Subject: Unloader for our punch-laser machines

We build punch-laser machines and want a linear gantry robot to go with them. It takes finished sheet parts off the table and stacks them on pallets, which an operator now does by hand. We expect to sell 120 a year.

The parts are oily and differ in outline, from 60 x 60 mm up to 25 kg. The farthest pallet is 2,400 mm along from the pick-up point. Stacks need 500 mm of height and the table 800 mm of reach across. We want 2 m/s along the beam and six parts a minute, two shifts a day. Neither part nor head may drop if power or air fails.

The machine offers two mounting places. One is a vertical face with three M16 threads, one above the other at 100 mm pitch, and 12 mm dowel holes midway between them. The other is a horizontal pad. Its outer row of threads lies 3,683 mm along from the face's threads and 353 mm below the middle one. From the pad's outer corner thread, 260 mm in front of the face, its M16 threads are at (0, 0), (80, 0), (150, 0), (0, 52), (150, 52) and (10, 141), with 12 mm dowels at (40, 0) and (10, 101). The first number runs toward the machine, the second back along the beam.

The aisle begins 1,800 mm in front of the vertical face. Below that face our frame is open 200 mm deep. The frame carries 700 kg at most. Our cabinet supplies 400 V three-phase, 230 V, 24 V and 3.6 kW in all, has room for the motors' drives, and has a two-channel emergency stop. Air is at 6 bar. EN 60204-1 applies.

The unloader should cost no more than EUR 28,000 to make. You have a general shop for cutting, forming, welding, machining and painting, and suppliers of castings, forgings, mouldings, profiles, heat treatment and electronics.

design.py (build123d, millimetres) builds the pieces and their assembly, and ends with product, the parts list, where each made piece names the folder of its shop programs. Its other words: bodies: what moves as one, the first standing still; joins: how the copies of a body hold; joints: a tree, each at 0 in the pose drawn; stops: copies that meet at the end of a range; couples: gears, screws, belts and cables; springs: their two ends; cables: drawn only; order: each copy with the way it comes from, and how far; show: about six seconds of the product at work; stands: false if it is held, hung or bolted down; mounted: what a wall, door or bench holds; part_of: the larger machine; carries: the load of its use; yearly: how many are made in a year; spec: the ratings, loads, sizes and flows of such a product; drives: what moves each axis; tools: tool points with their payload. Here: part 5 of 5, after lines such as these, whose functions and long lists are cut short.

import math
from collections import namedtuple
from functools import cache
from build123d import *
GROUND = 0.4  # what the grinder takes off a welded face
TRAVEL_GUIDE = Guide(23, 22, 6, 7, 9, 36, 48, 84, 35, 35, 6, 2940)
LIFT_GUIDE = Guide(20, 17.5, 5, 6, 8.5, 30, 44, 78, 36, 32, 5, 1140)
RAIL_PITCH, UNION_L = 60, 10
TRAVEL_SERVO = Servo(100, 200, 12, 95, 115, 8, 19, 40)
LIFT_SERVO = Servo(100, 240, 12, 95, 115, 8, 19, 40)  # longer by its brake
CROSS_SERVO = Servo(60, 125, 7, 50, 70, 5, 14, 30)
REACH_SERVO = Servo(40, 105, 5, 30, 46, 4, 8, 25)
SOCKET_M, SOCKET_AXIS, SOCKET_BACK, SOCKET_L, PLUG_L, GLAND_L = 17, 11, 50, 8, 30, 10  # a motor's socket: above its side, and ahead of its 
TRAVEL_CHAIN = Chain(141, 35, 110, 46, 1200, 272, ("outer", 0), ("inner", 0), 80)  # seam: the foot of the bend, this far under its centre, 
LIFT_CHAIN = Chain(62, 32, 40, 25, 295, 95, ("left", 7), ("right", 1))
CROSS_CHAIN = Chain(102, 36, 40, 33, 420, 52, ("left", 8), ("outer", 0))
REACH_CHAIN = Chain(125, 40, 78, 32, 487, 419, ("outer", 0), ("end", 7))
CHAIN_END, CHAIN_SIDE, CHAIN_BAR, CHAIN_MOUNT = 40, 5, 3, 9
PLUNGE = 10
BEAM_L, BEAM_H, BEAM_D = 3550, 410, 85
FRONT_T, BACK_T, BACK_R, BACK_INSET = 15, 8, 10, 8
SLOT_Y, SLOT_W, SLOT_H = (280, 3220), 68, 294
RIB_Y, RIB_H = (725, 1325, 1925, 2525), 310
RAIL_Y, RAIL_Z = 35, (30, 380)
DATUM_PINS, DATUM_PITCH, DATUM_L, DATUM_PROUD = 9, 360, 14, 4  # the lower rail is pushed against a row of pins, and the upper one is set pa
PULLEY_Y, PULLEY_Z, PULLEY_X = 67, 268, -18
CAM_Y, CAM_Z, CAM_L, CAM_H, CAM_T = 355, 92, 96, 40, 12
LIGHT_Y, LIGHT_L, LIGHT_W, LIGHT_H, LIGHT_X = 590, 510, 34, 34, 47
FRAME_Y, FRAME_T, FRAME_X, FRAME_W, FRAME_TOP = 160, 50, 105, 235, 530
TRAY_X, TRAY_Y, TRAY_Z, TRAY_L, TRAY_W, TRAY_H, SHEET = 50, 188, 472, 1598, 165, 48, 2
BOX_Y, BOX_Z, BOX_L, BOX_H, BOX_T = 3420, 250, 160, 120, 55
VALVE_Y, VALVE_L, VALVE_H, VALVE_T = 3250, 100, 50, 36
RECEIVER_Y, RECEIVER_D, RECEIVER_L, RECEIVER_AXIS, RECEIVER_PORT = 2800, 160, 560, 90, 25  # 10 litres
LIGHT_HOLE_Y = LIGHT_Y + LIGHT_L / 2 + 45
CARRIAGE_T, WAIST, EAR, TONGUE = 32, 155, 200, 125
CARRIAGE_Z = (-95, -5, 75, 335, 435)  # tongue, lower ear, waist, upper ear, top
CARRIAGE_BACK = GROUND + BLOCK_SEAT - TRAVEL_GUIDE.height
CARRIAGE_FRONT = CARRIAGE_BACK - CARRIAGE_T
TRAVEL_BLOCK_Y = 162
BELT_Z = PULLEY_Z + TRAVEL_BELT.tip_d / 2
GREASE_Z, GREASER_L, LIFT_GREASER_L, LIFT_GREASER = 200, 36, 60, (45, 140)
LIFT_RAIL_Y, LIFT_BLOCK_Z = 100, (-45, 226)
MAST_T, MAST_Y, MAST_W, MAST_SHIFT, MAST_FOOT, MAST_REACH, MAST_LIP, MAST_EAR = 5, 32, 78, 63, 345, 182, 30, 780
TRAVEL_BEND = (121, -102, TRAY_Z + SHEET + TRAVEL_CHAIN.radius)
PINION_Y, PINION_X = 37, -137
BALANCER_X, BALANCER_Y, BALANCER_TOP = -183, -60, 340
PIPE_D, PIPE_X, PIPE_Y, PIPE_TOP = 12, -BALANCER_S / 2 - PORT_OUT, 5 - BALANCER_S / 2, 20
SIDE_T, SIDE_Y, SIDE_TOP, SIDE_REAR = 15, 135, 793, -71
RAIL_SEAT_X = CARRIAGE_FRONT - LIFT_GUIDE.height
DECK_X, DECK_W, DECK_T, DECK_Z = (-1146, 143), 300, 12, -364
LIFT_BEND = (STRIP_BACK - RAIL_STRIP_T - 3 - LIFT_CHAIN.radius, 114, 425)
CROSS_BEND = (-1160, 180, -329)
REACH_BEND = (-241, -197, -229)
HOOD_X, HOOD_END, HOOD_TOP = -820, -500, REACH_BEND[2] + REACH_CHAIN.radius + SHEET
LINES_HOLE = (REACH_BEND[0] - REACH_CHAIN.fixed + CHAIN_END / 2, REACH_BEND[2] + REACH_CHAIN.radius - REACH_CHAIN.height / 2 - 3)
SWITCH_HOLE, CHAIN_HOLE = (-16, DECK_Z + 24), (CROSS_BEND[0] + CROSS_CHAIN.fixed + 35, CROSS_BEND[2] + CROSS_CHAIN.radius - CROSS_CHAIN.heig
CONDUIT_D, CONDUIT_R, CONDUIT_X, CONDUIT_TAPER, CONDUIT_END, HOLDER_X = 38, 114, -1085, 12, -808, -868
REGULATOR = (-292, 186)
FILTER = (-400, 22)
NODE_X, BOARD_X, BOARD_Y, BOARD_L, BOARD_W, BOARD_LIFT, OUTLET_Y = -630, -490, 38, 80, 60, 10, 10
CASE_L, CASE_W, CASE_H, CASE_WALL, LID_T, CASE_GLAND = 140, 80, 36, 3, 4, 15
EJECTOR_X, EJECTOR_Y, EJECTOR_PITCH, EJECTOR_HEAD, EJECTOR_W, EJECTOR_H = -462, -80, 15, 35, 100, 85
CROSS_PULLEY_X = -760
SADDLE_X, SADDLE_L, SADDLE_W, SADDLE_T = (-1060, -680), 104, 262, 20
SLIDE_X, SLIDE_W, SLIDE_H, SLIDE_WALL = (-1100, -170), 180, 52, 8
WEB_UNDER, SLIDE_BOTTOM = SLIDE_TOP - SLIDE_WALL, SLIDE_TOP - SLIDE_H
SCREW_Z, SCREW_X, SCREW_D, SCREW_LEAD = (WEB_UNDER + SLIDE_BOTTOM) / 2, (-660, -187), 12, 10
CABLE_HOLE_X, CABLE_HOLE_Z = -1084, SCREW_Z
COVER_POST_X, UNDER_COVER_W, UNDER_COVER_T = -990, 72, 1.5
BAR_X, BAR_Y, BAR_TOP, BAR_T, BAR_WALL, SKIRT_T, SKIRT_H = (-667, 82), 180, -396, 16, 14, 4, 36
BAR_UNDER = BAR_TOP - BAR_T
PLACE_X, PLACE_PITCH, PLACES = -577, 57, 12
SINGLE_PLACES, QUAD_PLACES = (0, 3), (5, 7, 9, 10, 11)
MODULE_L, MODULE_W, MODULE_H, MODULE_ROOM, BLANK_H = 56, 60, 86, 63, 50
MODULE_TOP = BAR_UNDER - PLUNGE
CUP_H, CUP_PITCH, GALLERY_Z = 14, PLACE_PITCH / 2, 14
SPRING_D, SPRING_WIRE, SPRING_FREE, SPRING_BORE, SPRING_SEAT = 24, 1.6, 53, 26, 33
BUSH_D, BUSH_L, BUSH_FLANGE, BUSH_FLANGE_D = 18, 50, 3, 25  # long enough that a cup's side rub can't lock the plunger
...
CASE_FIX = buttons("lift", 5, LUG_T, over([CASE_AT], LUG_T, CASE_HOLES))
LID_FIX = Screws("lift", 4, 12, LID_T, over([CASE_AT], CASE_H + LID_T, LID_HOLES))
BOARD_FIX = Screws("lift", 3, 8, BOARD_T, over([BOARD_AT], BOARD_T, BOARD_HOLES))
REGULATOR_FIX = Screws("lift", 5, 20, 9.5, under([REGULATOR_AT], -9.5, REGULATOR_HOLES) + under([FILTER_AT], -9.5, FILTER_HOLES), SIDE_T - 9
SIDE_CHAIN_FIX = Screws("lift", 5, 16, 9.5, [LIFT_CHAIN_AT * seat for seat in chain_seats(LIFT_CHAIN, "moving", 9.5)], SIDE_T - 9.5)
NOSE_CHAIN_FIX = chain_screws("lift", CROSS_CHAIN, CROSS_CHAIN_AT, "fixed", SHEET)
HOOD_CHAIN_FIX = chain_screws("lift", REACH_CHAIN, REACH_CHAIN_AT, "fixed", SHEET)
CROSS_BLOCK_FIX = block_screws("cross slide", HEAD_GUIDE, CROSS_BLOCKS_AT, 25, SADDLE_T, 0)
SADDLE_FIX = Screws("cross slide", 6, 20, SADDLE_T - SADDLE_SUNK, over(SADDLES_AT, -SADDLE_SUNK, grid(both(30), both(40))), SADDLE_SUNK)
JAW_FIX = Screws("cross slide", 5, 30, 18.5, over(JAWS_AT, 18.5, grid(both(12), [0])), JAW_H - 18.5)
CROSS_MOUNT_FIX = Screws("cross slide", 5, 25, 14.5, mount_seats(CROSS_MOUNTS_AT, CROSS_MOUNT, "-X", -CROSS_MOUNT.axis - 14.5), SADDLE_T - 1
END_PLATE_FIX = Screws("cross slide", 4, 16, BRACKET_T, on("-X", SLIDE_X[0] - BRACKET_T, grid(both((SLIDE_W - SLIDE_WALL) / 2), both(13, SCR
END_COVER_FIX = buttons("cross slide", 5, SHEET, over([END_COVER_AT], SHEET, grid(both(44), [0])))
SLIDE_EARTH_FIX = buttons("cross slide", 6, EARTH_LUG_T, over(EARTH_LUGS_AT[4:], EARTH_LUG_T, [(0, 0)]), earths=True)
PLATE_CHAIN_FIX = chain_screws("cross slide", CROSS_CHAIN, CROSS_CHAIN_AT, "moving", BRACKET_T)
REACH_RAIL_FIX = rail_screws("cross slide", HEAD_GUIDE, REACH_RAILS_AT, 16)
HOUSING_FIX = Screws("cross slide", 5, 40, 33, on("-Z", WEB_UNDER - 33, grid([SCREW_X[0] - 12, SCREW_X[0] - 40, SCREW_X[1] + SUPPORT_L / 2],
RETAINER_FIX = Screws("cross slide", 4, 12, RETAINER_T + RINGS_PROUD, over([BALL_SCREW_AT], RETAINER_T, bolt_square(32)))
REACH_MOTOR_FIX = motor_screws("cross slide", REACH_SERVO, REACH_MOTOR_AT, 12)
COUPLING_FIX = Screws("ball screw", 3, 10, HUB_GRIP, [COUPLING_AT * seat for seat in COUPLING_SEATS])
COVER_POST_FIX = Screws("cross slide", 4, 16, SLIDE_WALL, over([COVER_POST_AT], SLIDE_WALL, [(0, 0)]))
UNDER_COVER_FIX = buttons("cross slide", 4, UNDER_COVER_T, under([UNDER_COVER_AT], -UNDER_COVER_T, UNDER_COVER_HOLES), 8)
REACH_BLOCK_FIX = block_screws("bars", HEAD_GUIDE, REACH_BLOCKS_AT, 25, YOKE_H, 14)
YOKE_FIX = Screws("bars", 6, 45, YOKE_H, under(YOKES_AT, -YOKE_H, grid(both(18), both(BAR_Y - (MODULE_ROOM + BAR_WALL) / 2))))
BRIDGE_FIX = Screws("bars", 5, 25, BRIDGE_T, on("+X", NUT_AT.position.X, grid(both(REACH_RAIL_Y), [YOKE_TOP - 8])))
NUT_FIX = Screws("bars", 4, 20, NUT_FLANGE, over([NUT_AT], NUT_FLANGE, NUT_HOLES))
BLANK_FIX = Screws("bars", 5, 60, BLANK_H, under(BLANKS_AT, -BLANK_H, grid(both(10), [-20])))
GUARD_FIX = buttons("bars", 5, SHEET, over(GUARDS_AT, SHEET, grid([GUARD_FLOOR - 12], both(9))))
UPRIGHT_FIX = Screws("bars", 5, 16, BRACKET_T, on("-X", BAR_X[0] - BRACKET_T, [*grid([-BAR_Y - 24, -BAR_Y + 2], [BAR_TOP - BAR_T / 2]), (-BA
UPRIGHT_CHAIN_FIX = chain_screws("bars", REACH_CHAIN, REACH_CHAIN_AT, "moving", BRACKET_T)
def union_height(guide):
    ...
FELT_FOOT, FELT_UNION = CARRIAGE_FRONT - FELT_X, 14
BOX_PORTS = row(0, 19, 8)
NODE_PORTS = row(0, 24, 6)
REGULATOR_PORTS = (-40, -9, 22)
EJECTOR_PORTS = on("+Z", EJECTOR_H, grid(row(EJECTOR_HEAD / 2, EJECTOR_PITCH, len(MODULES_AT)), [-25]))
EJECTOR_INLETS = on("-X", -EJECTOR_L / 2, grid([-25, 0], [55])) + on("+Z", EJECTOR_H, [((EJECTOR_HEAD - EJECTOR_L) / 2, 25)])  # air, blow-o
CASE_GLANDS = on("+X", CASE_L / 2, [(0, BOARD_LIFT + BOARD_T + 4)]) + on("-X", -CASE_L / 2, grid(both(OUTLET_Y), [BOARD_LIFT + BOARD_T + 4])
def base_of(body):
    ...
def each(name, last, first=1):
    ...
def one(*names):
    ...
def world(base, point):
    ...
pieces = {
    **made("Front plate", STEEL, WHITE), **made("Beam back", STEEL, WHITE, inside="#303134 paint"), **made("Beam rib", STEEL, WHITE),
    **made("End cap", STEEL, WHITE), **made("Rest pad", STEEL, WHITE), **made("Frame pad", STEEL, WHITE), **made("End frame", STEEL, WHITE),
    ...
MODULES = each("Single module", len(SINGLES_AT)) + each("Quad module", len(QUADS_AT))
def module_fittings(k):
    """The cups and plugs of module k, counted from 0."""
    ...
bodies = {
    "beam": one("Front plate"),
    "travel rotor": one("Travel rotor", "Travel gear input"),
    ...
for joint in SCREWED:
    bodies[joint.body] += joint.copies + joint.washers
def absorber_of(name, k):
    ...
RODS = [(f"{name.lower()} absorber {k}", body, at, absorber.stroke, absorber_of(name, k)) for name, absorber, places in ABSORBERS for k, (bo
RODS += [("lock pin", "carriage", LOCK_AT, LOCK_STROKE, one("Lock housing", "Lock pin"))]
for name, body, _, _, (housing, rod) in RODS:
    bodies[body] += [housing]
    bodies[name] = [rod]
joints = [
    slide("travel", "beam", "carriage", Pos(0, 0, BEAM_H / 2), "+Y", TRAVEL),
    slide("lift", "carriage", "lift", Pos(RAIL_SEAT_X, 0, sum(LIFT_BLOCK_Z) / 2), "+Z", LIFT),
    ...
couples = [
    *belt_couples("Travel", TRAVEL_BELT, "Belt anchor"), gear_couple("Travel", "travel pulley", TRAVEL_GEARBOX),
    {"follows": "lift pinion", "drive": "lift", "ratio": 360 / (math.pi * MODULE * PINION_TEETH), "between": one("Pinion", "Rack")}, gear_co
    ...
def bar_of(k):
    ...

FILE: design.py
joins = [
    *[["Front plate-1", other, "weld"] for other in one("Beam back", "End cap") + each("Beam rib", len(RIB_Y))],
    *[["Beam back-1", other, "weld"] for other in one("End cap", "Frame pad", "Stop lug") + each("Rest pad", 2)],
    ["Pedestal-1", "Foot plate-1", "weld"], ["Pedestal-1", "Gusset-1", "weld"], ["Foot plate-1", "Gusset-1", "weld"],
    *[[f"Rail cover-{k}", f"Travel rail-{k}", "glue"] for k in (1, 2)],
    *[[f"{name} gear input-1", f"{name} rotor-1", "clamp"] for name in ("Travel", "Lift", "Cross")],
    *[[f"{rings} outer ring-{k}", f"{name} idler-1", "press"] for rings, name in (("Idler", "Travel"), ("Cross", "Cross")) for k in (1, 2)],
    ["Screw inner ring-3", "Ball screw-1", "press"],
    ["Screw lock nut-1", "Ball screw-1", "glue"], ["Coupler bush-1", "Balancer rod-1", "glue"],  # thread locker, as on every screw that travels or turns
    ["Coupling-1", "Ball screw-1", "clamp"], ["Coupling-1", "Reach rotor-1", "clamp"],
    *[[f"Dowel-{k}", holder, "press"] for k, holder in enumerate(2 * ["Near side plate-1"] + 2 * ["Yoke-1"] + 2 * ["Yoke-2"] + ["Drive post-1", "Drive post-2", "Drive post-1"], 1)],
    *[[dowel, "Frame pad-1", "press"] for dowel in each("Frame dowel", 2)],
    *[[pin, "Front plate-1", "press"] for pin in each("Datum pin", DATUM_PINS)],
    *[[f"Module pin-{k + 1}", module, "press"] for k, module in enumerate(MODULES)],
    *[[conduit, holder, "clamp"] for conduit in each("Conduit", 2) for holder in each("Conduit holder", 2)],
    *[[plug, module, "glue"] for k, module in enumerate(MODULES) for plug in module_fittings(k)[1]],  # thread sealant
    *[[f"Plunger-{k + 1}", module, "glue"] for k, module in enumerate(MODULES)],  # retaining compound locks the pilot and seals the vacuum
    *[[nut, "Hood-1", "press"] for nut in each("Clinch nut", 2)],
    *[[f"Bush-{k + 1}", bar_of(k), "press"] for k in range(len(MODULES))],
]


# ---------------------------------------------------------------- cables and hoses
def via(body, point, way):
    return [body, world(base_of(body), point), list(WAYS[way] if way in WAYS else Vector(way).normalized())]


def run(body, *stations):
    """Stations (x, y, z, way) on one body."""
    return [via(body, station[:3], station[3]) for station in stations]


def line(d, finish, *stretches):
    return {"d": d, "finish": finish, "through": sum(stretches, [])}


def in_chain(chain, at, fixed_body, moving_body, across=0, level=0):
    """The way through a cable chain, from its fixed end to its moving end."""
    r, turn = chain.radius - chain.height / 2 + level, Location((0, 0, 0), at.orientation)
    stations = [(fixed_body, -chain.fixed, r, 0), *[(moving_body, *polar(r, 90 - a), -a) for a in range(0, 181, 45)], (moving_body, CHAIN_END - chain.moving, -r, 180)]
    return [[body, world(CAR * at, (x, across, z)), world(turn, (polar(1, a)[0], 0, polar(1, a)[1]))] for body, x, z, a in stations]


def in_conduit(level, side, out=0, up=0):
    """The way round the conduit loop, from its end on that side."""
    z, r, (dx, dy) = CONDUITS_AT[level].position.Z + up, CONDUIT_R + out, polar(1, CONDUIT_TAPER)
    arc = [(CONDUIT_X + polar(r, a)[0], side * polar(r, a)[1], z, (-polar(1, a)[1], side * polar(1, a)[0], 0)) for a in row(180, 45 + CONDUIT_TAPER / 2, 5)]
    end = side * (conduit_y(CONDUIT_END) + out)
    return run("lift", (CONDUIT_END, end, z, (-dx, side * dy, 0)), *arc, (CONDUIT_END, -end, z, (dx, side * dy, 0)))


LANES = row(0, 10.5, len(BOX_PORTS) + 1)


def port(body, seat, out, leaves=True):
    """The station where a line leaves or enters a port that stands that far out of its seat."""
    return run(body, (*(seat * Pos(0, 0, out)).position, tuple(seat.z_axis.direction * (1 if leaves else -1))))


def to_mast(k):
    """In lane k through the tray and the travel chain, and down behind the mast; all but the first start at the connector box."""
    x, floor, tray_end, fan = TRAVEL_BEND[0] - LANES[k], TRAY_Z + SHEET + TRAVEL_CHAIN.height / 2, TRAY_Y + 2 * TRAY_L, 42 + 3 * (len(LANES) - k)
    top, end = TRAVEL_BEND[2] + TRAVEL_CHAIN.radius - TRAVEL_CHAIN.height / 2, TRAVEL_BEND[1] + TRAVEL_CHAIN.moving
    box = run("beam", (BEAM_D + BOX_T / 2, BOX_Y + BOX_PORTS[k - 1], BOX_Z + BOX_H / 2 + 12, "+Z")) if k else []
    return (box + run("beam", (x + 42, tray_end + 38, floor - 42, "+Z"), (x + 42, tray_end - 4, floor, "-Y"), (x, tray_end - 300, floor, "-Y"))
            + in_chain(TRAVEL_CHAIN, TRAVEL_CHAIN_AT, "beam", "carriage", LANES[k])
            + run("carriage", (x, end, top, "+Y"), (x - fan, end + fan, top, "-X"), (-14, end + fan, top - 55, "-Z")))


def off_mast(k):
    """Round the mast, over the carriage plate, and down between the rail strips."""
    return run("carriage", (10, MAST_Y + 28, 570 - 9 * k, (0, -2, -1)), (CARRIAGE_BACK, MAST_Y - 16, 550 - 9 * k, (-3, 0, -1)), (-108, 5 * k, 420 - 5 * k, "-Z"))


def to_carriage(k):
    return to_mast(k) + run("carriage", (10, MAST_Y + 120, 615 - 9 * k, (0, -2, -1))) + off_mast(k)


def to_lift(across, level):
    """Round the chain stay and through the lift chain."""
    x, y, z = LIFT_BEND[0] + LIFT_CHAIN.radius - LIFT_CHAIN.height / 2 + level, LIFT_BEND[1] - across, LIFT_BEND[2] - LIFT_CHAIN.fixed
    return run("carriage", (x - 80 - 2 * level, y - 65, z + 20, "-Z"), (x - 40 - level, y - 17, z - 48 - level, (2, 1.5, 0))) + in_chain(LIFT_CHAIN, LIFT_CHAIN_AT, "carriage", "lift", across, level)


def down_side(across, level):
    """From the lift chain down the far side plate, and forward along the deck."""
    y, z = LIFT_BEND[1] - across, DECK_Z + 14 + level
    return to_lift(across, level) + run("lift", (-214 - level, y, 215, "-Z"), (-214 - level, y, z + 50, "-Z"), (-264 - level, y, z, "-X"), (-450, y, z, "-X"))


def to_deck(k, across, level):
    return to_carriage(k) + down_side(across, level)


def node_port(k, way="-Z"):
    return NODE_X, NODE_PORTS[k], DECK_Z + 38, way


def regulator_port(k):
    return REGULATOR[0] + REGULATOR_PORTS[k], SIDE_Y - 16, REGULATOR[1] - 38, "-Z"


def to_ejectors(k, out, up):
    """Round the upper conduit to inlet k of the ejector block."""
    return in_conduit(1, 1, out, up) + run("lift", (-740, -58 - out - up, CONDUITS_AT[1].position.Z + up, (3, -1, 0))) + port("lift", EJECTOR_AT * EJECTOR_INLETS[k], 12, leaves=False)


def to_slide(out, across):
    """Round the lower conduit, through the far nose strip and along the cross chain."""
    x, z = CHAIN_HOLE[0] + across, CHAIN_HOLE[1]
    return (in_conduit(0, -1, out) + run("lift", (-760, 54 + out, DECK_Z + 24, "+X"), (x + 5, 72 + out, DECK_Z + 78, (0, 1, 3)), (x, DECK_W / 2 - 20, z, "+Y"), (x, DECK_W / 2 - 6, z, "+Y"))
            + in_chain(CROSS_CHAIN, CROSS_CHAIN_AT, "lift", "cross slide", -across))


def earth_lug(k, leaves):
    body = ("carriage", "carriage", "lift", "lift", "cross slide")[k]
    return port(body, EARTH_LUGS_AT[k] * frame((0, 0, 3.5), "+X"), EARTH_LUG_L, leaves)


def bundled(way, k):
    """Hose k of seven that lie together along that way: one in the middle, and six round it."""
    last, stations = Vector(way[0][2]), []
    aside = Vector(0, 0, (HOSE_D + 0.2) * (k > 0)).rotate(Axis((0, 0, 0), last), 60 * k)
    for body, point, heading in way:
        turn = last.cross(Vector(heading))
        if turn.length > 0.001:
            aside = aside.rotate(Axis((0, 0, 0), turn), last.get_angle(Vector(heading)))
        last = Vector(heading)
        stations.append([body, list(Vector(point) + aside), heading])
    return stations


def to_bar(far):
    """The way of one bar's hoses: through the near nose strip and along the reach chain; the far bar's go on through the near bar and under the cross slide."""
    (x, z), aside, low = LINES_HOLE, 6.4 if far else -6.4, REACH_BEND[2] - REACH_CHAIN.radius + REACH_CHAIN.height / 2
    y = REACH_BEND[1] + 1.2 * aside
    way = run("lift", (x + 60, -100 - aside, z, "-X"), (x + aside, 2 - DECK_W / 2, z, "-Y"), (x + aside, REACH_BEND[1] + REACH_CHAIN.width / 2 - 4, z, "-Y"), (x + 40, y, z, "+X"))
    way += in_chain(REACH_CHAIN, REACH_CHAIN_AT, "lift", "bars", 1.2 * aside)[1:-1]
    if not far:
        return way + run("bars", (HOSE_HOLE_X + 38, y, low, "-X"), (HOSE_HOLE_X + 15, -GUARD_Y - 13, low - 20, "-Z"))
    x, wall, z = BAR_GROMMETS_AT[1].position
    half = [(HOSE_HOLE_X, GUARD_Y, BAR_UNDER + 4, (0, 0, -1)), (x, wall + BAR_WALL + 2, z, (0, 1, 0)), (x, wall - 1, z, (0, 1, 0)),
            (x + 25, wall - 26, z - 24, (1, 0, -1)), (x + 43, SLIDE_W / 2 - 8, SLIDE_BOTTOM - 13, (0, 1, 0))]
    return way + run("bars", (HOSE_HOLE_X + 26, y, low, "-X"), (HOSE_HOLE_X, -GUARD_Y, low - 28, "-Z"),
                     *[(u, -v, w, heading) for u, v, w, heading in half], *[(u, v, w, (-heading[0], heading[1], -heading[2])) for u, v, w, heading in reversed(half)], (HOSE_HOLE_X, GUARD_Y, BAR_TOP - 3, "+Z"))


def vacuum_hose(k):
    """From its port on the ejector block, in its bar's bundle and then in a lane of its own, to the elbow of module k."""
    (x, y, _), body = MODULES_AT[k].position, f"module {k + 1}"
    n = (SINGLE_PLACES + QUAD_PLACES).index(round((x - PLACE_X) / PLACE_PITCH))
    lane = (y + 13 * (-1) ** n, BAR_TOP + 10 + 4.5 * ((n + 1) // 2), "+X")
    return (port("lift", EJECTOR_AT * EJECTOR_PORTS[n + 7 * (y < 0)], 8) + bundled(to_bar(y > 0), n)
            + (run("bars", (PLACE_X - 14, *lane), (x - PLACE_PITCH + 4, *lane)) if n else []) + port(body, ELBOWS_AT[k] * frame((0, 0, 10), "+X"), 13, leaves=False))


def travel_grease(s):
    """From the manifold on that side to its two travel blocks; the lower line passes in front of the near absorber, and behind the lift stop."""
    y, union, end = s * (WAIST + 10), GROUND - union_height(TRAVEL_GUIDE), TRAVEL_BLOCK_Y + TRAVEL_GUIDE.length / 2 + UNION_L
    middle = CARRIAGE_FRONT + CARRIAGE_T / 2
    lane = union if s > 0 else CARRIAGE_FRONT - 8
    return [line(4, HOSE, run("carriage", (middle - 10, y, GREASE_Z + GREASER_L / 2, "+Z"), (CARRIAGE_FRONT - 2, y, BELT_Z - 6, "+Z"), (CARRIAGE_FRONT + 4, s * (EAR - 8), CARRIAGE_Z[3] - 7, (0.2, s, 0)),
                              (union - 8, s * (end + 18), RAIL_Z[1] - 22, "+Z"), (union, s * end, RAIL_Z[1], (0, -s, 0)))),
            line(4, HOSE, run("carriage", (middle + s * 13, y, GREASE_Z, (s, 0, 0)), (middle + s * 27, y, GREASE_Z - 15, "-Z"), (lane, y, 125, "-Z"), (lane + 4 - 4 * s, s * (EAR - 4), 88, (0.5 - 0.5 * s, s * 2, -1)),
                              (union - 8, s * (end + 18), RAIL_Z[0] + 22, "-Z"), (union, s * end, RAIL_Z[0], (0, -s, 0))))]

def lift_grease():
    """From the lift manifold, flat on the carriage plate, to the four lift blocks and the felt pinion."""
    x, (y, z), end = RAIL_SEAT_X + union_height(LIFT_GUIDE), LIFT_GREASER, LIFT_GUIDE.length / 2 + UNION_L
    ways = [[(x, y + s * 13, z + up, (0, s, 0)), (x, s * (LIFT_RAIL_Y - 22), z + up, (0, s, 0)), *ends] for s in (-1, 1) for up, ends in (
        (14, [(x, s * LIFT_RAIL_Y, LIFT_BLOCK_Z[1] - end, "+Z")]), (0, [(x, s * LIFT_RAIL_Y, z - 22, "-Z"), (x, s * LIFT_RAIL_Y, LIFT_BLOCK_Z[0] + end, "-Z")]))]
    felt = FELT_AT.position.Y - FELT_UNION
    ways += [[(x, y - 13, z - 14, "-Y"), (x, felt, z - 14, "-Y"), (x, felt - 22, z - 36, "-Z"), (x, felt - 22, 22, "-Z"), (x, felt, 0, "+Y")]]
    return [line(4, HOSE, run("carriage", *way)) for way in ways]


def motor_plug(at, servo):
    """Through the plug's gland to the contacts of the motor's socket."""
    seat = at * plug_seat(servo)
    return [(*(seat * Pos(0, 0, out)).position, tuple(-seat.z_axis.direction)) for out in (PLUG_L - GLAND_L, SOCKET_L)]


def from_board(k):
    """From a terminal of the supply board out through gland k of its case."""
    return port("lift", CASE_AT * CASE_GLANDS[k], (BOARD_L - CASE_L) / 2) + port("lift", CASE_AT * CASE_GLANDS[k], CASE_GLAND)


def backward(way):
    return [[body, point, [-c for c in heading]] for body, point, heading in reversed(way)]


DARK, HOSE, BLUE, YELLOW, PALE, EARTH = "black rubber", "#3d3f43 plastic", "#2f6fd0 plastic", "#c9b21c plastic", "#d8dadd plastic", "#8fb22a plastic"
BEAM_FLOOR = BACK_INSET + BACK_T
RECEIVER_PORTS = [RECEIVER_AT * seat for seat in on("+X", RECEIVER_L / 2, grid(both(RECEIVER_PORT), [RECEIVER_AXIS]))]

# Supply, all from the host's cabinet through the connector box:
#   The cabinet has a breaker for each rail, and the drives guard their motors' currents and thermistors.
#   400 V three-phase, 16 A: the drives of travel and lift (3.5 A rated, 7 A peak each); 230 V, 6 A: the drives of cross (2.6 A, 5 A) and reach (0.9 A, 2 A).
#   24 V, 4 A: lift brake 0.8 A from the lift drive's brake output; work light 0.5 A; supply board, fused 1 A for the bus node and 2 A for the ejector valves.
#   Air, 6 bar: the regulator block for the ejectors; the balancer valve fills the receiver to 3 bar, and dumps it for service.
#   The balancer breathes into the receiver through a 12 x 9 hose, and uses no air: it carries 840 N of the lift at the top, and 1050 N (3.7 bar) at the bottom.
# Each motor has one hybrid cable with its three phases, earth (1.5 or 0.75 mm2), the encoder's pair and, on the lift, the brake's pair.
# The box's earth stud earths the beam, and a 6 mm2 earth line runs through the chains to mast, deck and cross slide, whatever plug is pulled.
# Toothed washers earth trays, brackets, carriage plate, hood, nose strips and covers; the bars carry only hoses.
# The travel switch goes to the travel drive's reference input; the cross switch, the pressure switch and the ejector block with its vacuum switches go to the bus node.
# The drives keep their ranges by their absolute encoders; shock absorbers stop an axis that runs past them.
# The host's light barrier and two-channel emergency stop brake all four axes, let the lift brake close and then take the torque off (SS1); check valves keep the vacuum.
# The lift chain's cables are of the class for small radii (5 d); the motors' (5.3 d) and the bus (9 d) lie in its outer layer.
# Each line is drawn as one length, without its dividers and ties
cables = [
    line(12, DARK, run("beam", (BEAM_D, BOX_Y, BOX_Z, "-X"), (46, BOX_Y, BOX_Z - 42, "-Z"), (56, BOX_Y - 70, BEAM_FLOOR + 7, "-Y"), (56, SLOT_Y[0], BEAM_FLOOR + 7, "-Y"),
                       (50, SLOT_Y[0] - 60, 90, "+Z"), (48, 150, PULLEY_Z + 70, "-Y"), (BEAM_D + 8, 100, PULLEY_Z + 70, "+X"), *motor_plug(TRAVEL_MOTOR_AT, TRAVEL_SERVO))),
    line(5, DARK, run("beam", (BEAM_D, BOX_Y, BOX_Z - 14, "-X"), (62, BOX_Y - 10, BOX_Z - 40, "-Z"), (45, BOX_Y - 70, BEAM_FLOOR + 4, "-Y"), (45, RIB_Y[1] - 20, BEAM_FLOOR + 4, "-Y"),
                      (LIGHT_X - 3, LIGHT_HOLE_Y + 20, BEAM_FLOOR + 18, "-Y"), (LIGHT_X, LIGHT_HOLE_Y, BACK_INSET + 4, "-Z"), (LIGHT_X, LIGHT_Y + LIGHT_L / 2 + 3, BACK_INSET - 22, "-Y"))),
    line(8, BLUE, port("beam", BOX_AT * frame((0, 0, VALVE_T / 2), "-X"), BOX_L / 2 + 12), port("beam", VALVE_AT * frame((0, 0, VALVE_T / 2), "+X"), VALVE_L / 2 + 6, leaves=False)),
    line(8, BLUE, port("beam", VALVE_AT * frame((0, 0, VALVE_T / 2), "-X"), VALVE_L / 2 + 6), port("beam", RECEIVER_PORTS[0], 12, leaves=False)),
    line(PIPE_D, HOSE, port("beam", RECEIVER_PORTS[1], 12), run("beam", (205, 3340, 350, (0, 3, 1))), to_carriage(0)[:-1], run("carriage", (BALANCER_X + 20, -40, 490, (-3, -2, -2))),
         port("carriage", BALANCER_AT * Pos(PIPE_X, PIPE_Y, 0), PIPE_TOP, leaves=False)),
    line(4, DARK, to_carriage(1), run("carriage", (-108, 2, CAM_Z + 27, "-Z"), (CARRIAGE_FRONT - 20, 0, CAM_Z + 5, "+X"))),
    line(12, DARK, to_carriage(2), run("carriage", (-108, 14, 190, "-Z"), (-180, 14, 100, "-X"), (-275, PINION_Y - 10, 82, (-3, 0, -1)), (-322, PINION_Y, 16, "-Z"), *motor_plug(LIFT_MOTOR_AT, LIFT_SERVO))),
    line(6, DARK, to_deck(3, 9, -6)[:-1], run("lift", (-340, 104, DECK_Z + 8, "-X"), (-378, 68, DECK_Z + 12, "-Y")), backward(from_board(0))),
    line(10, DARK, to_deck(4, 9, 7), run("lift", (-650, 106, DECK_Z + 22, "-X"), (-705, 42, DECK_Z + 30, (-0.2, -1, 0.3)), *motor_plug(CROSS_MOTOR_AT, CROSS_SERVO))),
    line(10, DARK, to_deck(5, -7, 7), run("lift", (-630, 122, DECK_Z + 10, "-X"), (-685, 65, DECK_Z + 7, "-Y"), (-685, 5, DECK_Z + 9, "-Y"), (-750, -48, DECK_Z + 21, "-X")), to_slide(-3, -2.6),
         run("cross slide", (CABLE_HOLE_X - 36, CROSS_BEND[1] - 2, CABLE_HOLE_Z + 37, "+X"), (CABLE_HOLE_X, 146, CABLE_HOLE_Z + 25, (0, -1, -0.6)), (CABLE_HOLE_X, SLIDE_W / 2 + 2, CABLE_HOLE_Z, "-Y"), (CABLE_HOLE_X, 52, CABLE_HOLE_Z, "-Y"),
             (CABLE_HOLE_X + 34, 18, SCREW_Z, "+X"), (COVER_POST_X + 30, 18, SCREW_Z, "+X"), *motor_plug(REACH_MOTOR_AT, REACH_SERVO))),
    line(10, BLUE, to_carriage(6), to_lift(-7, -6), run("lift", (REGULATOR[0] + 52, 120, REGULATOR[1] + 22, "-Z"))),
    line(6, YELLOW, to_deck(7, 1, 9), run("lift", (-560, 100, -315, (-1, -0.5, 1)), (NODE_X + 26, NODE_PORTS[5] + 6, DECK_Z + 66, "-X"), node_port(5))),
    line(5, EARTH, to_mast(8), earth_lug(0, False)),
    line(5, EARTH, earth_lug(1, True), off_mast(8), down_side(2, -6), earth_lug(2, False)),
    line(5, EARTH, earth_lug(3, True), run("lift", (-625, 110, DECK_Z + 4, "-X"), (-672, 62, DECK_Z + 4, "-Y"), (-672, 0, DECK_Z + 6, "-Y"), (-750, -58, DECK_Z + 21, "-X")), to_slide(6, 5.2),
         run("cross slide", (CABLE_HOLE_X + 10, 150, CABLE_HOLE_Z + 22, (0, -1, -0.9)), (CABLE_HOLE_X + 12, 116, CABLE_HOLE_Z + 2, "-Y")), earth_lug(4, False)),
    *[line(4, DARK, from_board(k + 1), run("lift", (NODE_X + 38, BOARD_Y + y - 8, DECK_Z + 36, (0, -1, 2)), (NODE_X + 19, NODE_PORTS[k + 2] + 6, DECK_Z + 62, (-2, -1, 0)), node_port(k + 2))) for k, y in enumerate(both(OUTLET_Y))],
    line(4, YELLOW, run("lift", (*(CROSS_SWITCH_AT * Pos(0, 0, 20)).position, "+Z"), (SADDLE_X[0] + 22, -52, DECK_Z + 38, "+X"), (-930, -18, DECK_Z + 6, "+X"), (HOOD_X, *SWITCH_HOLE, "+X"),
                        (CROSS_PULLEY_X - 26, -35, DECK_Z + 34, "+X"), (NODE_X - 24, NODE_PORTS[1], DECK_Z + 62, "+X"), node_port(1))),
    line(6, PALE, run("lift", regulator_port(2), (-300, 106, 20, (-1, 0, -3)), (-480, 90, -240, (-2, -0.5, -1)), (NODE_X + 26, NODE_PORTS[4], DECK_Z + 80, "-X"), node_port(4))),
    line(8, PALE, run("lift", regulator_port(0), (FILTER[0], SIDE_Y - 16, FILTER[1] + 22, "-Z"))),
    line(8, BLUE, run("lift", (FILTER[0], SIDE_Y - 16, FILTER[1] - 22, "-Z"), (-520, 105, -215, (-2, 0, -1)), (-720, 52, -296, "-X")), to_ejectors(0, 0, 7)),
    line(6, PALE, run("lift", regulator_port(1), (-340, 112, 20, (-1, 0, -3)), (-520, 118, -232, (-2, 0, -1)), (-720, 56, -308, "-X")), to_ejectors(1, 0, -5)),
    line(6, YELLOW, run("lift", node_port(0, "+Z"), (NODE_X + 32, NODE_PORTS[0] + 2, DECK_Z + EJECTOR_H + 44, "+X")), port("lift", EJECTOR_AT * EJECTOR_INLETS[2], 12, leaves=False)),
    *[line(HOSE_D, HOSE, vacuum_hose(k)) for k in range(len(MODULES))],
    *travel_grease(-1), *travel_grease(1), *lift_grease(),
]


# ---------------------------------------------------------------- order of assembly
def put(copies, way=None, travel=0, **more):
    copies = [copies if copies[-1].isdigit() or copies[0] == "@" else f"{copies}-1"] if isinstance(copies, str) else copies
    return [{"put": copies, **({"from": WAYS[way], "travel": travel} if way else {}), **more}]


def pair(name, travel):
    """A near and a far copy, each from its own side."""
    return put(f"{name}-1", "-Y", travel) + put(f"{name}-2", "+Y", travel)


def tighten(*screwed, only=slice(None)):
    """The screws of these joints, those that point one way in one step, each after its toothed washer."""
    steps = []
    for joint in screwed:
        for way, axis in WAYS.items():
            these = [k for k in range(len(joint.seats))[only] if (joint.seats[k].z_axis.direction - Vector(axis)).length < 0.01]
            steps += put([joint.washers[k] for k in these], way, 5) if these and joint.washers else []
            steps += put([joint.copies[k] for k in these], way, joint.length + joint.sunk + 2) if these else []
    return steps


def half(joint, k):
    n = len(joint.seats) // 2
    return tighten(joint, only=slice(k * n, k * n + n))


def group(name, *steps):
    return [{"group": name, "steps": sum(steps, [])}]


def gearbox_of(name):
    return one(f"{name} gearbox", f"{name} gear output", f"{name} gear input")


def motor_of(name):
    return one(f"{name} motor", f"{name} rotor")


def bearing_of(name, k):
    return [f"{name} inner ring-{k}", f"{name} outer ring-{k}"]


def chain_of(name):
    return one(f"{name} chain run", f"{name} chain bend")


def module_group(k):
    cups, plugs = module_fittings(k)
    return group(f"module {k + 1}", put(MODULES[k]), put(plugs[:2], "+Y", 10) + put(plugs[2:], "+X", 10) if plugs else [], put(cups, "-Z", 15),
                 put(f"Module pin-{k + 1}", "+Z", 20), put(f"Plunger-{k + 1}", "+Z", 60), put(f"Module spring-{k + 1}", "+Z", 70))


def bar_group(name, side):
    mine = [k for k in range(len(MODULES)) if bar_of(k) == f"{name}-1"]
    blanks = len(BLANKS_AT) // 2
    return group(name.lower(), put(name), put(f"Bar grommet-{side + 1}", ("+Y", "-Y")[side], 20), put([f"Bush-{k + 1}" for k in mine], "+Z", BUSH_L), put(each("Blank", blanks * (side + 1), blanks * side + 1), "-Z", 80), half(BLANK_FIX, side),
                 *[put(f"@module {k + 1}", "-Z", 100) for k in mine], put([f"Clip-{k + 1}" for k in mine], "-X", 20), put([f"Elbow-{k + 1}" for k in mine], "+Z", 10),
                 put(f"Hose guard-{side + 1}", "+Z", 45), half(GUARD_FIX, side))


order = [
    *put("Front plate"), *put(each("Beam rib", len(RIB_Y)), "+X", 20), *put("Beam back", "+X", 80), *put("End cap", "-Y", 20), *put(each("Rest pad", 2), "-Z", 20), *put("Frame pad", "+X", 20),
    *put("Stop lug", "+Z", 20),
    *group("pedestal", put("Pedestal"), put("Foot plate", "+X", 20), put("Gusset", "+X", 240), put(each("Levelling screw", 3), "+Z", 30)), *put("@pedestal", "+Y", 460), *tighten(PEDESTAL_FIX),
    *put(each("Setting block", 2), "-X", 20), *tighten(SETTING_FIX),
    *group("travel drive", put("Gearbox plate"), put(gearbox_of("Travel"), "+X", 100), tighten(TRAVEL_GEAR_FIX)), *put("@travel drive", "+X", 170),
    *put(each("Slot washer", 4), "-X", 10), *tighten(GEAR_PLATE_FIX),
    *put(each("Tension nut", 2), "-Y", 10), *tighten(TENSION_FIX), *put(motor_of("Travel"), "+X", 50), *tighten(TRAVEL_MOTOR_FIX, TRAVEL_HUB_FIX), *put("Motor plug-1", "-X", 10),
    *put(each("Frame dowel", 2), "+X", 20), *put("End frame", "+X", 250), *put(FRAME_FIX.copies, path=[[FRAME_FIX.length + 3, 0, 0], [0, FRAME_T, 0]]),
    *put("Travel pulley", "-X", 45), *put("End washer", "-X", 10), *tighten(PULLEY_END_FIX),
    *put("Idler pin", "-X", 15), *tighten(IDLER_FIX),
    *group("travel idler", put("Travel idler"), put(bearing_of("Idler", 1), "+X", 20), put("Idler spacer", "-X", 35), put(bearing_of("Idler", 2), "-X", 20)),
    *put("@travel idler", "-X", 45), *put("End washer-2", "-X", 10), *tighten(IDLER_END_FIX),
    *put("Travel belt", in_place="wound"),  # it is led round both pulleys, and its two ends are clamped in the anchors; drawn closed
    *put(each("Belt anchor", 2), "-X", 70), *put(each("Belt clamp", 2), "+Z", 20), *tighten(CLAMP_FIX),
    *put(each("Datum pin", DATUM_PINS), "-X", 15), *put(each("Travel rail", 2), "-X", 30), *tighten(TRAVEL_RAIL_FIX), *put(each("Rail cover", 2), "-X", 10), *put(each("Travel block", 4), "-Y", 850),
    *put(each("Rail stop", 4), "-X", 30), *tighten(RAIL_STOP_FIX), *put("Stop block", "-X", 20), *tighten(STOP_FIX), *put("Reference cam", "-X", 20), *tighten(CAM_FIX),
    *put("Connector box", "+X", 20), *tighten(BOX_FIX), *put(one("Balancer valve", "Air receiver"), "+X", 20), *tighten(VALVE_FIX, RECEIVER_FIX),
    *put("Work light", "-Z", 20), *tighten(LIGHT_FIX), *put("Wall grommet-1", "-Z", 14),
    *put(each("Tray bracket", 3), "+Z", 20), *tighten(BRACKET_FIX), *put(absorber_of("Travel", 2), "-Y", 110),
    *group("tray", put(chain_of("Travel")), put("Chain tray", "-Z", 55), tighten(TRAY_CHAIN_FIX)), *put("@tray", "+Z", 20), *put("Chain tray-2", "+Z", 55), *tighten(TRAY_FIX),

    *group("near rail", put("Rail strip-1"), put("Lift rail-1", "+X", 20), half(LIFT_RAIL_FIX, 0)),
    *group("far rail", put("Rail strip-2"), put("Lift rail-2", "+X", 20), half(LIFT_RAIL_FIX, 1), put("Rack", "-X", 20), tighten(RACK_FIX)),
    *group("lift drive", put("Drive plate"), put(gearbox_of("Lift"), "-X", 45), tighten(LIFT_GEAR_FIX), put("Pinion", "+X", 30), put("End washer-3", "+X", 10), tighten(PINION_END_FIX)),
    *group("lower post", put("Drive post-1"), put("Dowel-7", "+X", 15), put("Dowel-9", "-X", 15)), *group("upper post", put("Drive post-2"), put("Dowel-8", "+X", 15)),
    *group("lift chain", put(chain_of("Lift")), put("Chain stay", "-Y", 10), tighten(STAY_CHAIN_FIX)),
    *group("mast", put("Chain mast"), put(each("Earth lug", 2), "+X", 10), tighten(MAST_EARTH_FIX)),
    *group("carriage", put("Carriage plate"), put(each("Lift block", 4), "-X", 20), tighten(LIFT_BLOCK_FIX), put("Buffer arm", "+X", 20), tighten(ARM_FIX),
           put("Travel mount", "+X", 20), tighten(TRAVEL_MOUNT_FIX), put(absorber_of("Travel", 1), "-Y", 130), put("Travel switch", "-X", 60),
           put("Lift manifold", "-X", 20), tighten(LIFT_GREASER_FIX), put(one("Felt axle", "Felt pinion"), "-X", 20), put("@near rail", "+Z", 820), put("@far rail", "+Z", 820),
           put("@lower post", "-X", 90), put("@upper post", "-X", 90), tighten(POST_FIX), put("Cross plate", "-X", 30), tighten(CROSS_PLATE_FIX),
           put("@lift drive", "-X", 70), put("Drive eccentric", "-X", 25), put(each("Drive washer", 3), "-X", 10), tighten(DRIVE_FIX, ECCENTRIC_FIX),
           put(motor_of("Lift"), "-Z", 50), tighten(LIFT_MOTOR_FIX, LIFT_HUB_FIX), put("Motor plug-2", "+Z", 10), put("Balancer hanger", "-X", 90), tighten(HANGER_FIX),
           put(one("Balancer", "Balancer rod"), "-Y", 140), tighten(BALANCER_FIX), put("@lift chain", "+Y", 80), tighten(STAY_FIX), put("@mast", "+X", 20), tighten(MAST_FIX)),
    *put("@carriage", "-X", 270), *tighten(TRAVEL_BLOCK_FIX, ANCHOR_FIX, MAST_CHAIN_FIX), *pair("Grease manifold", 50), *tighten(GREASER_FIX),

    *group("near side", put("Near side plate"), put(each("Dowel", 2), "-Z", 15)), *put("@near side", "-Y", 100),
    *group("far side", put("Far side plate"), put(one("Regulator", "Air filter"), "-Y", 20), tighten(REGULATOR_FIX)), *put("@far side", "+Y", 150), *tighten(SIDE_FIX, SIDE_CHAIN_FIX),
    *put("Lift stop", "+Y", 60), *tighten(LIFT_STOP_FIX), *put(one("Lock housing", "Lock pin"), "+Y", 35),
    *group("lower lift absorber", put("Lift mount-1"), put(absorber_of("Lift", 1), "+Z", 75)), *put("@lower lift absorber", "+Y", 60),
    *group("upper lift absorber", put("Lift mount-2"), put(absorber_of("Lift", 2), "-Z", 75)), *put("@upper lift absorber", "+Y", 60), *tighten(LIFT_MOUNT_FIX),
    *group("cross idler", put("Cross idler"), put(bearing_of("Cross", 1), "+Z", 12), put("Cross idler spacer", "-Z", 20), put(bearing_of("Cross", 2), "-Z", 12), put("Cross idler pin", "-Z", 65),
           put("Idler washer", "+Z", 42)),
    *group("deck", put("Deck"), put(each("Head rail", 2), "-Z", 20), tighten(CROSS_RAIL_FIX), put(each("Head block", 4), "-X", 520),
           put(gearbox_of("Cross"), "+Z", 40), tighten(CROSS_GEAR_FIX), put(motor_of("Cross"), "+Z", 40), tighten(CROSS_MOTOR_FIX, CROSS_HUB_FIX),
           put("Motor plug-3", "-Z", 10), put("Cross pulley", "-Z", 30), put("Set screw", "+X", 16),
           put("@cross idler", "-Z", 42), put("Idler slider", "+Z", 30), put("Idler nut", "+Z", 20),
           put("Cross belt", in_place="wound"),  # it is laid over the flanges with the idler at the slack end of its slot
           put("Jack block", "+Z", 20), tighten(JACK_BLOCK_FIX, JACK_FIX), put(each("Slide stop", 3), "-Z", 50), tighten(SLIDE_STOP_FIX), put("Cross switch", "+Z", 45),
           put("Bus node", "+Z", 20), tighten(NODE_FIX), put("Board case", "+Z", 20), tighten(CASE_FIX), put("Supply board", "+Z", 40), tighten(BOARD_FIX), put("Case lid", "+Z", 10), tighten(LID_FIX),
           put("Ejector block", "+Z", 50), tighten(EJECTOR_FIX), put(each("Earth lug", 4, 3), "+Z", 10), tighten(DECK_EARTH_FIX),
           put(each("Conduit holder", 2), "+Z", 20), tighten(HOLDER_FIX), put("Conduit-1", in_place="threaded"), put("Conduit-2", in_place="threaded")),
    *put("@deck", "-Z", 270), *tighten(DECK_FIX, STRIP_FOOT_FIX, PLATE_FOOT_FIX), *put("Rod anchor", "-Z", 50), *put(one("Rod coupler", "Coupler bush"), "-Z", 40), *tighten(ROD_ANCHOR_FIX),

    *group("ball screw", put(one("Ball screw", "Ball nut")), put("Nut bridge", "-X", 500), tighten(NUT_FIX), put(each("Long nut buffer", 2), "-X", 12), put(each("Short nut buffer", 2), "+X", 12),
           put("Bearing retainer", "-X", 50), put(bearing_of("Screw", 2), "-X", 45),
           put(bearing_of("Screw", 1), "-X", 40), put("Screw lock nut", "-X", 30), put("Screw housing", "-X", 65), tighten(RETAINER_FIX), put("Coupling", "-X", 50),
           put(motor_of("Reach"), "-X", 30), tighten(REACH_MOTOR_FIX, COUPLING_FIX), put("Motor plug-4", "-X", 10), put(bearing_of("Screw", 3), "+X", 12), put("Screw support", "+X", 15)),
    *[step for k, way in ((1, "-X"), (2, "+X")) for step in group(f"saddle {k}", put(f"Saddle-{k}"), put(f"Cross mount-{k}", "+Z", 20), half(CROSS_MOUNT_FIX, k - 1), put(absorber_of("Cross", k), way, 70))],
    *group("cross slide", put("Cross slide"), put("Wall grommet-2", "+Y", 14), put(each("Head rail", 4, 3), "-Z", 50), tighten(REACH_RAIL_FIX), put(each("Head block", 8, 5), "+X", 510),
           put("Cover post", "-Z", 50), tighten(COVER_POST_FIX), put("@ball screw", "-Z", 50), tighten(HOUSING_FIX), put("Under cover", "-Z", 10), tighten(UNDER_COVER_FIX),
           put("@saddle 1", "+Z", 20), put("@saddle 2", "+Z", 20), tighten(SADDLE_FIX), put(each("Belt jaw", 2), "+Z", 20), tighten(JAW_FIX), put("Earth lug-5", "+Y", 10), tighten(SLIDE_EARTH_FIX),
           put("Slide end plate", "-X", 20), tighten(END_PLATE_FIX), put("End cover", "-X", 10), tighten(END_COVER_FIX)),
    *put("@cross slide", "-Z", 50), *tighten(CROSS_BLOCK_FIX),
    *group("hood", put("Hood"), put("Clinch nut-1", "+Y", 8), put("Clinch nut-2", "-Y", 8), put("Grommet-1", "-X", 8)), *put("@hood", "+Z", 280), *tighten(HOOD_FIX),
    *group("far nose", put("Far nose strip"), put("Grommet-2", "-Y", 8), put(chain_of("Cross"), "+Y", 20), tighten(NOSE_CHAIN_FIX)), *put("@far nose", "+Y", 100),
    *group("near nose", put("Near nose strip"), put("Big grommet", "+Y", 8)), *put("@near nose", "-Y", 100),
    *put("Near cover", "-Y", 240), *put("Far cover", "+Y", 20), *tighten(NOSE_FIX, COVER_FIX, COVER_TOP_FIX, HOOD_TAB_FIX, PLATE_CHAIN_FIX),

    *sum([module_group(k) for k in range(len(MODULES))], []), *bar_group("Near bar", 0), *bar_group("Far bar", 1),

    *group("bars", put("@near bar"), put(each("Yoke", 2), "-Z", 50), put("@far bar", "+Z", 140), put(each("Dowel", 6, 3), "-Z", 50), tighten(YOKE_FIX), put("Chain upright", "-Y", 120), tighten(UPRIGHT_FIX)),
    *put("@bars", "-Z", 190), *tighten(REACH_BLOCK_FIX, BRIDGE_FIX),
    *put(chain_of("Reach"), "+X", 900), *tighten(HOOD_CHAIN_FIX, UPRIGHT_CHAIN_FIX),
    *put(HOST_FIX.copies, path=[[-HOST_FIX.length - 3, 0, 0], [0, FRAME_T, 0]]),
]

PAYLOAD = 25
TOOL_POINT = world(CAR, (place_x((PLACES - 1) / 2), 0, MODULE_TOP - MODULE_H - CUP_H))


def vacuum_way(k, x, y):
    """From that cup of module k to its elbow."""
    return {"of": "air", "bar": -0.6, "in": world(CAR * MODULES_AT[k], (x, y, 2 - MODULE_H - CUP_H)), "out": world(CAR * ELBOWS_AT[k], (11, 0, 10)), "bore": 2}


product = {
    "name": "Gantry unloader for sheet parts",
    "yearly": 120,
    "part_of": "punch-laser machine",
    "stands": False,
    "mounted": one("Foot plate", "End frame"),  # the foot's six bolts and two dowels come with the host
    "pieces": pieces,
    "bodies": bodies,
    "joins": joins,
    "joints": joints,
    "couples": couples,
    "stops": [stop for k, module in enumerate(MODULES) for stop in ({"joint": f"plunge {k + 1}", "at": 0, "between": [f"Clip-{k + 1}", f"Bush-{k + 1}"]},
                                                                      {"joint": f"plunge {k + 1}", "at": PLUNGE, "between": [module, bar_of(k)]})]
    + [{"joint": name, "at": end, "between": unit} for name, _, _, stroke, unit in RODS for end in (0, stroke)],
    "springs": [{"copy": f"Module spring-{k + 1}", "from": [f"module {k + 1}", world(CAR * at, (0, 0, -SPRING_SEAT))], "to": ["bars", world(CAR * at, (0, 0, PLUNGE))]} for k, at in enumerate(MODULES_AT)],
    "drives": [  # forces at the slides; the controller holds the peaks, and the cross drive's rating, to what belts and teeth bear
        {"joint": "travel", "by": motor_of("Travel"), "rated": 780, "peak": 1450, "speed": 2000},
        {"joint": "lift", "by": motor_of("Lift"), "rated": 1820, "peak": 3400, "speed": 750, "brake": True},  # the balancer's 840 N come on top of it
        {"joint": "cross", "by": motor_of("Cross"), "rated": 290, "peak": 500, "speed": 580},
        {"joint": "reach", "by": motor_of("Reach"), "rated": 180, "peak": 400, "speed": 500},
    ],
    "tools": [{"on": "Yoke-2", "at": TOOL_POINT, "payload_kg": PAYLOAD}],  # the part hangs on the cups of all the modules that it covers
    "carries": [{"on": one("Near bar", "Far bar"), "newtons": 10 * PAYLOAD}],
    "cables": cables,
    "order": order,
    "show": [
        {"move": {"reach": -390}, "seconds": 0.9},
        {"move": {"lift": -60}, "seconds": 0.4},
        {"move": {"lift": 0}, "seconds": 0.4},
        {"move": {"travel": 1200, "cross": 390}, "seconds": 1.4},
        {"move": {"lift": -260}, "seconds": 0.7},
        {"move": {"lift": 0}, "seconds": 0.7},
        {"move": {"travel": 0, "cross": 0, "reach": 0}, "seconds": 1.5},
    ],
    "spec": {"grams": 625000, "volts": 400, "watts": 3600,
             "flows": [vacuum_way(0, 0, 0), vacuum_way(len(SINGLES_AT), *CUP_HOLES[0])]},
}
